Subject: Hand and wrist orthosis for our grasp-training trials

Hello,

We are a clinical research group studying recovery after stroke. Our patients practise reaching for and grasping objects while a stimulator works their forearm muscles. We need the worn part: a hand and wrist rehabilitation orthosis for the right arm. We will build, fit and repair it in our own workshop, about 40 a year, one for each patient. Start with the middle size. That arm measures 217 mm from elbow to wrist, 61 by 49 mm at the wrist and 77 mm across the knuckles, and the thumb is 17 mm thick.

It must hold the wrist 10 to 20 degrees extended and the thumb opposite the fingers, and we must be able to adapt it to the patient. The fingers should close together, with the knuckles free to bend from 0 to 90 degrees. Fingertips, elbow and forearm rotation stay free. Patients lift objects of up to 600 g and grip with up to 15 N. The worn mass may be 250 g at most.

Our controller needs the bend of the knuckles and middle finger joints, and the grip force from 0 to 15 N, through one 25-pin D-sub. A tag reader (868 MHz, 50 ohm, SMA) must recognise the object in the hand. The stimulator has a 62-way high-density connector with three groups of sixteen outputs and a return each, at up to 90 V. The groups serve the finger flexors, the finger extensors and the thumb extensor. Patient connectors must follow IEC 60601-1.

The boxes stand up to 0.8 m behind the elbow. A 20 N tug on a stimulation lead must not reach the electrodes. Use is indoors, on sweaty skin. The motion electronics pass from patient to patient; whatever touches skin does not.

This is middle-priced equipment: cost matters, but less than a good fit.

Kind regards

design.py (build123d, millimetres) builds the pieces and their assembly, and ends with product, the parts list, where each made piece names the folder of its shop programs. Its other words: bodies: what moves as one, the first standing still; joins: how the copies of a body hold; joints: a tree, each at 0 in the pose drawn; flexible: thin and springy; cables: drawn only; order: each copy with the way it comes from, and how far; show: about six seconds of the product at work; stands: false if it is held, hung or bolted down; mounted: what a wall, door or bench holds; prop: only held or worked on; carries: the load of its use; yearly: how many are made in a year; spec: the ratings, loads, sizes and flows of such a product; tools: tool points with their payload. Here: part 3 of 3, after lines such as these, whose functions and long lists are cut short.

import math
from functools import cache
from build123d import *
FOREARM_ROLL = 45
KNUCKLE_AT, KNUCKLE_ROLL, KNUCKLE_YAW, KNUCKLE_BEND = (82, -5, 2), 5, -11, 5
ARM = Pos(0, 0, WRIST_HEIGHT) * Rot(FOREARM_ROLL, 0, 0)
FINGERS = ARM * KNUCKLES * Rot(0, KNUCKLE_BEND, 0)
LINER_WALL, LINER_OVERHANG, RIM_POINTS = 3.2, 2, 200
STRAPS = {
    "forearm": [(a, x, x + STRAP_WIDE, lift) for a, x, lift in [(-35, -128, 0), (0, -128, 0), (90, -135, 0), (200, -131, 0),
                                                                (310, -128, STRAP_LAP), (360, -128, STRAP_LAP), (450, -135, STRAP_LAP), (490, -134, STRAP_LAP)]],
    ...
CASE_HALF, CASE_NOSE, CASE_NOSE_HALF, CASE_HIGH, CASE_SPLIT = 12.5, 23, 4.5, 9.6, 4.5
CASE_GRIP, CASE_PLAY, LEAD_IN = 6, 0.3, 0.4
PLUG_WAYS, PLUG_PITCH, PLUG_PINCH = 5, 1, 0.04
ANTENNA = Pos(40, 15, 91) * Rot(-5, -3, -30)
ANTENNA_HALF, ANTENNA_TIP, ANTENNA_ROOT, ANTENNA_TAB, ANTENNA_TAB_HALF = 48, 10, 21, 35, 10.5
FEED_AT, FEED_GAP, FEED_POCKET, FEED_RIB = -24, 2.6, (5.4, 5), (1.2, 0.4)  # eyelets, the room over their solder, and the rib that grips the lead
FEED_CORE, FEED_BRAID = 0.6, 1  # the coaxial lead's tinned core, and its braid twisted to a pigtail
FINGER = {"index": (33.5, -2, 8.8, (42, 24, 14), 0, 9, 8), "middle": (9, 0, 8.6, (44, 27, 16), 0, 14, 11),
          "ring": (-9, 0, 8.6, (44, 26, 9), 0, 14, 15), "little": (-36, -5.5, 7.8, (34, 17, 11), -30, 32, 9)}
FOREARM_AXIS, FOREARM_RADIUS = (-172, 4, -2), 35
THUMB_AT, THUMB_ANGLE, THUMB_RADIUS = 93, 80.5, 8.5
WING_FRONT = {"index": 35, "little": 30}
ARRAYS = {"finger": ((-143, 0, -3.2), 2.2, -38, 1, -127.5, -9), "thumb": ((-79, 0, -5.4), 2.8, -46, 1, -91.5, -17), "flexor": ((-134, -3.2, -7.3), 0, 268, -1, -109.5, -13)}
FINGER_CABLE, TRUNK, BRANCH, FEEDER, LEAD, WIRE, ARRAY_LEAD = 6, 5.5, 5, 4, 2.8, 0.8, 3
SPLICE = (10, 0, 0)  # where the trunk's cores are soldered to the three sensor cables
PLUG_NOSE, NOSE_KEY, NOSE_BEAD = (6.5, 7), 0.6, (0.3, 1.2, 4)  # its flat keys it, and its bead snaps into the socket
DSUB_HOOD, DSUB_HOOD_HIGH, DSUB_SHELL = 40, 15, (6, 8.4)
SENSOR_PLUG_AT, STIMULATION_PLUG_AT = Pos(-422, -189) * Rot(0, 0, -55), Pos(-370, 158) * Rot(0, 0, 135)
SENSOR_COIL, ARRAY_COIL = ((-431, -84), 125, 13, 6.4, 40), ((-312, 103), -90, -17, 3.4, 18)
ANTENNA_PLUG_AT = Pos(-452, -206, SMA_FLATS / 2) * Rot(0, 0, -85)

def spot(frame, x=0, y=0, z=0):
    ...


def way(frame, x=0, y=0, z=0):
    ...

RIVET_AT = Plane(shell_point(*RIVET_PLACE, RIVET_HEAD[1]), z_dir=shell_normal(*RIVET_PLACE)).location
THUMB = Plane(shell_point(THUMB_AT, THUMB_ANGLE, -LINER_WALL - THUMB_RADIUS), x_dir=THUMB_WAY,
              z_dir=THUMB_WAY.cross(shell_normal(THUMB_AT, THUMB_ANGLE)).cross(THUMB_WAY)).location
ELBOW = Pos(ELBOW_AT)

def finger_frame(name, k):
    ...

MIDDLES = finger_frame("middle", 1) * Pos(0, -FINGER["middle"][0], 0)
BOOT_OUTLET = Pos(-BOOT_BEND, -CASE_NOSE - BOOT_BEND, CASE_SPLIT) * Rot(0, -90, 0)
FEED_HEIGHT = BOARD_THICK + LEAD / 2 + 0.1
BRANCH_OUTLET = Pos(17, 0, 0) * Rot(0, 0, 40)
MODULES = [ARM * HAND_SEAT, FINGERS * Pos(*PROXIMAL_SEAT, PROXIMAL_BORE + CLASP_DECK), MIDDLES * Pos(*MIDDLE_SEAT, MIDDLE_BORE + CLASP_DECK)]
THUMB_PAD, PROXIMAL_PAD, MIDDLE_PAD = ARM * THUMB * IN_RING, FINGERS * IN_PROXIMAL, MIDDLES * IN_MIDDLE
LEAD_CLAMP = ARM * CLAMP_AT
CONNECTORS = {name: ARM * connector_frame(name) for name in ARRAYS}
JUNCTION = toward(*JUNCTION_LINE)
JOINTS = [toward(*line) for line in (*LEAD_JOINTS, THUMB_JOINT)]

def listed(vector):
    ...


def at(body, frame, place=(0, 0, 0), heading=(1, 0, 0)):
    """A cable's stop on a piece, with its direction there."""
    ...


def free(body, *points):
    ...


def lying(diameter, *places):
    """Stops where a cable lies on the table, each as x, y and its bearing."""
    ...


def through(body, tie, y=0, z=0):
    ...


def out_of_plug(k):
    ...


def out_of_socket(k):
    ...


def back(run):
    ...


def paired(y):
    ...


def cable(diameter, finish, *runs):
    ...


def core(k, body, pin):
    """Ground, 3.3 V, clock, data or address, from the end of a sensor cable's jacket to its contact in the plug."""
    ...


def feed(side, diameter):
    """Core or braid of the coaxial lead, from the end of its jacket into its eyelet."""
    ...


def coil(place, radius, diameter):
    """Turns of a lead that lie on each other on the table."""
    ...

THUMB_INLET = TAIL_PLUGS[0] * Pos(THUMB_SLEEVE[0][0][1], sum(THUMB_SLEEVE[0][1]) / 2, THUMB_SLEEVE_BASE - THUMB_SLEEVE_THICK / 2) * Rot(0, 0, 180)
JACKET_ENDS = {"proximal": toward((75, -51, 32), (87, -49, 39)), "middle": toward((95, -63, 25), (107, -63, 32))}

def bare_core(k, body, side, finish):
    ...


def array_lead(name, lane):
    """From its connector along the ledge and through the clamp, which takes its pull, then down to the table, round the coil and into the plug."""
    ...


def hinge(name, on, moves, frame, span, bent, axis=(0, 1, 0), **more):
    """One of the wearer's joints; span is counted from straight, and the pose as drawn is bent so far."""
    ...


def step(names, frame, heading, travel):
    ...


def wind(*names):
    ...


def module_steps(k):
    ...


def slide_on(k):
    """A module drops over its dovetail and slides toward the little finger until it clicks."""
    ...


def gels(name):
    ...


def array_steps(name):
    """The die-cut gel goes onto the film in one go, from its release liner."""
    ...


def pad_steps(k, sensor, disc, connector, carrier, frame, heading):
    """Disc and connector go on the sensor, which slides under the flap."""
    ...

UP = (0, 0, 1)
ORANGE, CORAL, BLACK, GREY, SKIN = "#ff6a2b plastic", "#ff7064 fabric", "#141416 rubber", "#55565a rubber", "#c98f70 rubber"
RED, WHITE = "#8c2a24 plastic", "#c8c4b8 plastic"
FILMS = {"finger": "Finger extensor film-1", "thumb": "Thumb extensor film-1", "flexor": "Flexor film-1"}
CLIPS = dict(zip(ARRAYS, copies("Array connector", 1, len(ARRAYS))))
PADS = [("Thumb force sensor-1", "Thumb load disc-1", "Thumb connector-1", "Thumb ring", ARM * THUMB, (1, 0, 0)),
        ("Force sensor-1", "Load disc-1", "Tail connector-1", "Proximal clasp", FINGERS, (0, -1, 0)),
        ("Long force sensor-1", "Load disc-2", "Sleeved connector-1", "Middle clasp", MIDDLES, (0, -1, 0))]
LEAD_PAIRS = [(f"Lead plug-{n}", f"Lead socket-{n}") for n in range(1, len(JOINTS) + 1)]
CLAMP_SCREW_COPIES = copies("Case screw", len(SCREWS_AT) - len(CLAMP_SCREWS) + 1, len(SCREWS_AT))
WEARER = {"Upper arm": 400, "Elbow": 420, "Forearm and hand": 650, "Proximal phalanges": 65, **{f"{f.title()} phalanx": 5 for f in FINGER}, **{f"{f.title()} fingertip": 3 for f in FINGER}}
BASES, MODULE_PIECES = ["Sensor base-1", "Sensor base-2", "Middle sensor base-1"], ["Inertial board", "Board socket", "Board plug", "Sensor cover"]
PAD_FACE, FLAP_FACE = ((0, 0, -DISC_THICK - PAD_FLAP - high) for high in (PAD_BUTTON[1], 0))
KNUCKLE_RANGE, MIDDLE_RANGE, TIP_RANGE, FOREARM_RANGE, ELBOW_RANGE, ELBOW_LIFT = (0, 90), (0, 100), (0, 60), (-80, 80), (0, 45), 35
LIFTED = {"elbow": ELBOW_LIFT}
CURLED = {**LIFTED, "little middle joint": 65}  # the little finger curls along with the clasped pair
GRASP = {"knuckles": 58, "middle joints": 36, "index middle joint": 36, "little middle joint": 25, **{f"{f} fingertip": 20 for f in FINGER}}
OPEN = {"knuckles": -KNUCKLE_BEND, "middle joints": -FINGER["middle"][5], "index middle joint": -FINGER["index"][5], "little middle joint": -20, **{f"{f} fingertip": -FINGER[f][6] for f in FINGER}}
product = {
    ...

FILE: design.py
    "joins": [
        ["Liner-1", "Shell-1", "glue"],
        *[[f"{n.title()} hook tape-1", "Shell-1", "glue"] for n in STRAPS],
        ["Sensor seat-1", "Shell-1", "glue"], ["Tie patch-1", "Shell-1", "glue"], ["Rivet cap-1", "Rivet post-1", "press"],
        ["Bundle tie-1", "Tie patch-1", "sew"], ["Trunk tie-1", "Forearm strap-1", "sew"],
        *[[f"{n.title()} hook tab-1", f"{n.title()} strap-1", "sew"] for n in STRAPS],
        # Straps, bands and ties are wound round and hold by hook and loop; none is knotted
        *[[f"{n.title()} strap-1", f"{n.title()} hook tape-1", "tie"] for n in STRAPS],
        ["Index band-1", "Proximal clasp-1", "tie"], ["Little finger band-1", "Proximal clasp-1", "tie"],
        ["Thumb ring-1", "Forearm and hand-1", "clamp"], ["Proximal clasp-1", "Proximal phalanges-1", "clamp"],
        ["Middle clasp-1", "Middle phalanx-1", "clamp"], ["Middle clasp-1", "Ring phalanx-1", "clamp"],
        # Each force sensor is glued into its patient's clasp or ring, and its lead unplugs from the shared harness behind the elbow
        *[join for sensor_name, disc_name, connector_name, carrier, *_ in PADS
          for join in ([sensor_name, f"{carrier}-1", "glue"], [disc_name, sensor_name, "glue"], [connector_name, sensor_name, "crimp"])],
        *[[*pair, "snap"] for pair in LEAD_PAIRS],
        # The board plug is held in its socket by small friction ribs
        *[join for k, carrier in enumerate(["Sensor seat-1", "Proximal clasp-1", "Middle clasp-1"], 1)
          for join in ([BASES[k - 1], carrier, "snap"], [f"Board socket-{k}", f"Inertial board-{k}", "solder"], [f"Board plug-{k}", f"Board socket-{k}", "press"])],
        ["Cable boot-1", "Sensor base-1", "clamp"],
        ["Antenna pad-1", "Shell-1", "glue"], ["Antenna board-1", "Antenna pad-1", "glue"], ["Antenna cover-1", "Antenna board-1", "glue"],
        *[[copy, film, "glue"] for name, film in FILMS.items() for copy in gels(name)],
        # Connectors and stimulation lead stay on the patient's shell. At each fitting the tails are pushed up behind the guard and latched; each reaches only its own connector
        *[join for name, clip in CLIPS.items() for join in ([clip, FILMS[name], "clamp"], [clip, "Connector pad-1", "glue"])],
        ["Connector pad-1", "Shell-1", "glue"], ["Cable tie-1", "Junction sleeve-1", "tie"], ["Trunk tie-1", "Junction sleeve-1", "tie"],
        ["Coral lead tie-1", "Lead plug-1", "tie"], ["Blue lead tie-1", "Lead plug-2", "tie"],
    ],
    # No axis has a motor: the wearer lifts and turns the forearm, and the stimulated muscles open and close the fingers.
    # The knuckles have the bare hand's 0 to 90 degrees. With the thumb held in opposition, an empty hand's stroke ends in a pinch of the index on the thumb ring, at 73 degrees with the fingers as drawn and at 63 in the grasp
    "joints": [
        hinge("elbow", "upper arm", "elbow", ELBOW, ELBOW_RANGE, 0, (0, -1, 0), holds_by=["Upper arm-1", "Elbow-1"]),
        hinge("forearm rotation", "elbow", "forearm", ARM * Pos(FOREARM_AXIS), FOREARM_RANGE, FOREARM_ROLL - 90, (1, 0, 0), after=LIFTED, holds_by=["Elbow-1", "Forearm and hand-1"]),
        hinge("knuckles", "forearm", "proximal", FINGERS, KNUCKLE_RANGE, KNUCKLE_BEND, after=LIFTED),
        hinge("middle joints", "proximal", "middle", MIDDLES, MIDDLE_RANGE, FINGER["middle"][5], after=CURLED),
        *[hinge(f"{f} middle joint", "proximal", f"{f} middle", finger_frame(f, 1), MIDDLE_RANGE, FINGER[f][5], after=LIFTED) for f in WING_FRONT],
        *[hinge(f"{f} fingertip", f"{f} middle" if f in WING_FRONT else "middle", f"{f} tip", finger_frame(f, 2), TIP_RANGE, FINGER[f][6], after=LIFTED) for f in FINGER],
    ],
    "tools": [{"on": "Middle clasp-1", "at": listed(spot(MIDDLE_PAD, *PAD_FACE)), "payload_kg": 0.6}],
    # Rails, all from the control box and stimulator, which stand apart and must hold the fuses, the isolation and a stop switch:
    #   3.3 V, 15 mA and two I2C buses: D-sub 25, grey trunk, junction, then one cable to each of the three inertial boards.
    #     The hand's board has the first bus, the fingers' share the second. Each cable's address core is ended in the junction:
    #     open for the middle clasp's board (0x69), on ground for the other two (0x68). Each board makes its chip's 1.8 V
    #   1.8 V, under 1 mA, to three analogue inputs: D-sub 25, three lead sockets, then a snap-in plug and a thin lead to each force sensor
    #     (coral: proximal clasp, blue: middle clasp, unmarked: thumb ring)
    #   stimulation, 90 V and 30 mA at most: touch-proof connector, one clamped 17-core lead and latching connector to each array, printed tracks to its 16 pads and its return
    #   tag reader, 840 to 960 MHz, 0.2 W: SMA plug and 50 ohm coaxial lead to the antenna
    "cables": [
        cable(TRUNK, GREY, at("upper arm", SENSOR_PLUG_AT, (0, 0, DSUB_HOOD_HIGH / 2), (-1, 0, 0)), back(coil(SENSOR_COIL, 55, TRUNK)), lying(TRUNK, (-421, -13, 26), (-372, 5, 24)),
              free("upper arm", (-345, 19, 13), (-327, 27, 17), (-309, 26, 21), (-285, 10, 36)), free("elbow", (-240, -14, 55), (-195, -29, 65)), through("forearm", "bundle"),
              free("forearm", (-112, -42, 62)), through("forearm", "trunk"), at("forearm", JUNCTION, SPLICE)),
        cable(BRANCH, BLACK, at("forearm", JUNCTION, SPLICE), at("forearm", JUNCTION * BRANCH_OUTLET, (7, 0, 0)), at("forearm", JUNCTION * BRANCH_OUTLET, (13, 0, 0)), free("forearm", (-27, -42, 40), (-8, -44, 45)),
              at("forearm", MODULES[0] * BOOT_OUTLET, (0, 0, 0), (0, 0, -1))),
        cable(FINGER_CABLE, "#232326 rubber", at("forearm", JUNCTION, SPLICE), paired(FINGER_CABLE / 2), through("forearm", "loop", FINGER_CABLE / 2),
              free("forearm", (22, -83, 12), (47, -91, 8), (70, -88, 11)), free("proximal", (87, -77, 22)), at("proximal", MODULES[1], (0, -CASE_NOSE - 2, CASE_SPLIT), (0, 1, 0)),
              at("proximal", MODULES[1], (0, CASE_GRIP - CASE_NOSE, CASE_SPLIT), (0, 1, 0))),
        cable(FINGER_CABLE, "#232326 rubber", at("forearm", JUNCTION, SPLICE), paired(-FINGER_CABLE / 2), through("forearm", "loop", -FINGER_CABLE / 2),
              free("forearm", (20, -89, 8), (46, -97, 4), (74, -94, 5)), free("proximal", (101, -87, 11)), free("middle", (120, -76, 25)),
              at("middle", MODULES[2], (0, -CASE_NOSE - 2, CASE_SPLIT), (0, 1, 0)), at("middle", MODULES[2], (0, CASE_GRIP - CASE_NOSE, CASE_SPLIT), (0, 1, 0))),
        *[core(k, body, pin) for k, body in enumerate(("forearm", "proximal", "middle")) for pin in range(PLUG_WAYS)],
        cable(LEAD, BLACK, out_of_plug(0), free("upper arm", (-306, -2, 102), (-295, -11, 110), (-283, -20, 107), (-271, -27, 97), (-263, -30, 89), (-246, -32, 80)),
              free("elbow", (-180, -39, 71)), through("forearm", "bundle", -3.6, -2.1),
              free("forearm", (-120, -47, 56), (-113, -46, 40), (-105, -44, 25), (-90, -48, 14), (-67, -60, 7), (-43, -67, 3), (-20, -69, 2), (0, -64, 3), (22, -58, 10), (50, -54, 21)),
              at("proximal", JACKET_ENDS["proximal"])),
        cable(LEAD, BLACK, out_of_plug(1), free("upper arm", (-302, 42, 75), (-301, 34, 83), (-298, 17, 87), (-293, 8, 90), (-282, 0, 92), (-266, -6, 90), (-244, -15, 81)),
              free("elbow", (-190, -35, 66), (-166, -39, 63)), through("forearm", "bundle", -1.1, -3.9),
              free("forearm", (-110, -44, 50), (-83, -45, 37), (-57, -49, 26), (-39, -52, 17), (-15, -55, 10), (4, -58, 8), (22, -56, 4), (49, -56, 4)),
              free("proximal", (76, -60, 13)), at("middle", JACKET_ENDS["middle"])),
        bare_core(1, "proximal", 1, RED), bare_core(1, "proximal", -1, WHITE), bare_core(2, "middle", 1, WHITE), bare_core(2, "middle", -1, RED),
        cable(LEAD, BLACK, out_of_plug(2), free("upper arm", (-352, 28, 7), (-331, 33, 18), (-311, 32, 26), (-291, 20, 36)), free("elbow", (-241, -9, 57), (-195, -24, 65)), through("forearm", "bundle", 3.6, 2.1),
              free("forearm", (-108, -31, 74), (-88, -19, 85), (-65, -2, 88), (-45, 13, 87), (-22, 23, 84), (5, 34, 80), (28, 50, 70), (54, 55, 63)), at("forearm", THUMB_INLET)),
        cable(LEAD, BLACK, at("upper arm", ANTENNA_PLUG_AT, heading=(-1, 0, 0)), back(coil(SENSOR_COIL, 64, LEAD)), lying(LEAD, (-440, -4, 40), (-385, 27, 22)),
              free("upper arm", (-350, 34, 4), (-329, 35, 14), (-309, 30, 22), (-289, 12, 41)), free("elbow", (-242, -13, 60), (-196, -27, 69)),
              through("forearm", "bundle", 1.1, 3.9), free("forearm", (-108, -33, 78), (-87, -19, 88), (-63, -3, 93), (-42, 10, 95), (-22, 22, 96), (-6, 32, 93)),
              at("forearm", ANTENNA, (-ANTENNA_TAB - 1, 0, FEED_HEIGHT)), at("forearm", ANTENNA, (FEED_AT - FEED_POCKET[1] / 2, 0, FEED_HEIGHT))),
        feed(1, FEED_CORE), feed(-1, FEED_BRAID),
        cable(FEEDER, BLACK, out_of_socket(0), free("upper arm", (-320, -4, 14), (-335, -4, 6)), lying(FEEDER, (-358, -8, 192), (-400, -20, 198)), coil(SENSOR_COIL, 45.5, FEEDER), at("upper arm", SENSOR_PLUG_AT, (0, 5, (DSUB_HOOD_HIGH - FEEDER) / 2))),
        cable(FEEDER, BLACK, out_of_socket(1), free("upper arm", (-325, 7, 6)), lying(FEEDER, (-339, 2, 190), (-400, -14, 198)), coil(SENSOR_COIL, 50, FEEDER), at("upper arm", SENSOR_PLUG_AT, (0, 5, (DSUB_HOOD_HIGH + FEEDER) / 2))),
        cable(FEEDER, BLACK, out_of_socket(2), coil(SENSOR_COIL, 60, FEEDER), at("upper arm", SENSOR_PLUG_AT, (0, -5, DSUB_HOOD_HIGH / 2))),
        array_lead("finger", -1), array_lead("flexor", 0), array_lead("thumb", 1),
    ],

    # The harness is soldered, sleeved and plugged into the modules on the bench, and tabs and ties are sewn on before they are wound
    "order": [
        {"put": [f"{name}-1" for name in WEARER]},
        *[entry for name in ARRAYS for entry in array_steps(name)],
        *[entry for k in range(len(MODULES)) for entry in module_steps(k)],
        *[entry for k, pad in enumerate(PADS) for entry in pad_steps(k, *pad)],
        {"group": "splint", "steps": [{"put": ["Shell-1"]}, step("Tie patch-1", ARM, UP, 20), step("Rivet post-1", ARM * RIVET_AT, (0, 0, -1), 10), step("Rivet cap-1", ARM * RIVET_AT, UP, 10),
                                      step("Liner-1", ARM, (0, 0, -1), 80), *[step(f"{n.title()} hook tape-1", ARM, UP, 20) for n in STRAPS],
                                      step("Connector pad-1", ARM, (0, 1, 0), 10), step("Sensor seat-1", MODULES[0], UP, 20)]},
        step("@splint", ARM, UP, 90),
        *[step(CLIPS[name], frame, (0, 1, 0), 25) for name, frame in CONNECTORS.items()],
        step("Lead clamp-1", LEAD_CLAMP, (0, 0, -1), 10), step(CLAMP_SCREW_COPIES, LEAD_CLAMP, (0, 0, -1), 15),
        *wind(*[f"{n} {p}-1" for n in ("Palm", "Wrist", "Forearm") for p in ("strap", "hook tab")]),
        step("@thumb ring", ARM * THUMB, (1, 0, 0), 45),
        step("@proximal clasp", FINGERS, (1, 0, -0.15), 95),
        *wind("Index band-1", "Little finger band-1"),
        step("@middle clasp", MIDDLES, (1, 0, -0.05), 55),
        {"group": "antenna", "steps": [{"put": ["Antenna cover-1"]}, step("Antenna board-1", ANTENNA, (0, 0, -1), 10), step("Antenna pad-1", ANTENNA, (0, 0, -1), 10)]},
        *[slide_on(k) for k in range(len(MODULES))],
        step("@antenna", ANTENNA, UP, 30),
        step("Junction sleeve-1", ARM, UP, 30),
        {"put": [socket_name for _, socket_name in LEAD_PAIRS], "from": list(UP), "travel": 20},
        *[step(plug_name, frame, (1, 0, 0), PLUG_NOSE[1] + 3) for (plug_name, _), frame in zip(LEAD_PAIRS, JOINTS)],
        {"put": ["Sensor plug-1", "Antenna plug-1", "Stimulation plug-1"], "from": list(UP), "travel": 20},
        *wind("Cable tie-1", "Bundle tie-1", "Trunk tie-1", "Loop tie-1", "Coral lead tie-1", "Blue lead tie-1"),
    ],
    "show": [{"move": {"elbow": 22}, "seconds": 0.8}, {"move": {"forearm rotation": 35, **OPEN}, "seconds": 1}, {"move": GRASP, "seconds": 1.3},
             {"move": {"elbow": 30, "forearm rotation": -10}, "seconds": 1}, {"move": OPEN, "seconds": 1},
             {"move": {"elbow": 0, "forearm rotation": 0, **{name: 0 for name in OPEN}}, "seconds": 1}],
    "carries": [{"on": ["Palm strap-1"], "newtons": 10}],  # a limp hand with a 600 g object
    # Only the isolated stimulation pulses reach 90 V; the sensors run on 3.3 V and 1.8 V
    "spec": {"grams": 250, "volts": 90,
             "loads": [{"on": "Shell-1", "newtons": 15, "way": listed(way(ARM * THUMB, z=1)), "at": listed(spot(ARM * THUMB, 0, 0, THUMB_RADIUS + LINER_WALL))},
                       {"on": "Middle clasp-1", "newtons": 15, "way": listed(way(MIDDLE_PAD, z=1)), "at": listed(spot(MIDDLE_PAD, *PAD_FACE))},
                       {"on": "Thumb ring-1", "newtons": 15, "way": listed(way(THUMB_PAD, z=1)), "at": listed(spot(THUMB_PAD, *FLAP_FACE))}]},
    "stands": False,
    "mounted": ["Upper arm-1"],  # held by the wearer's shoulder
}
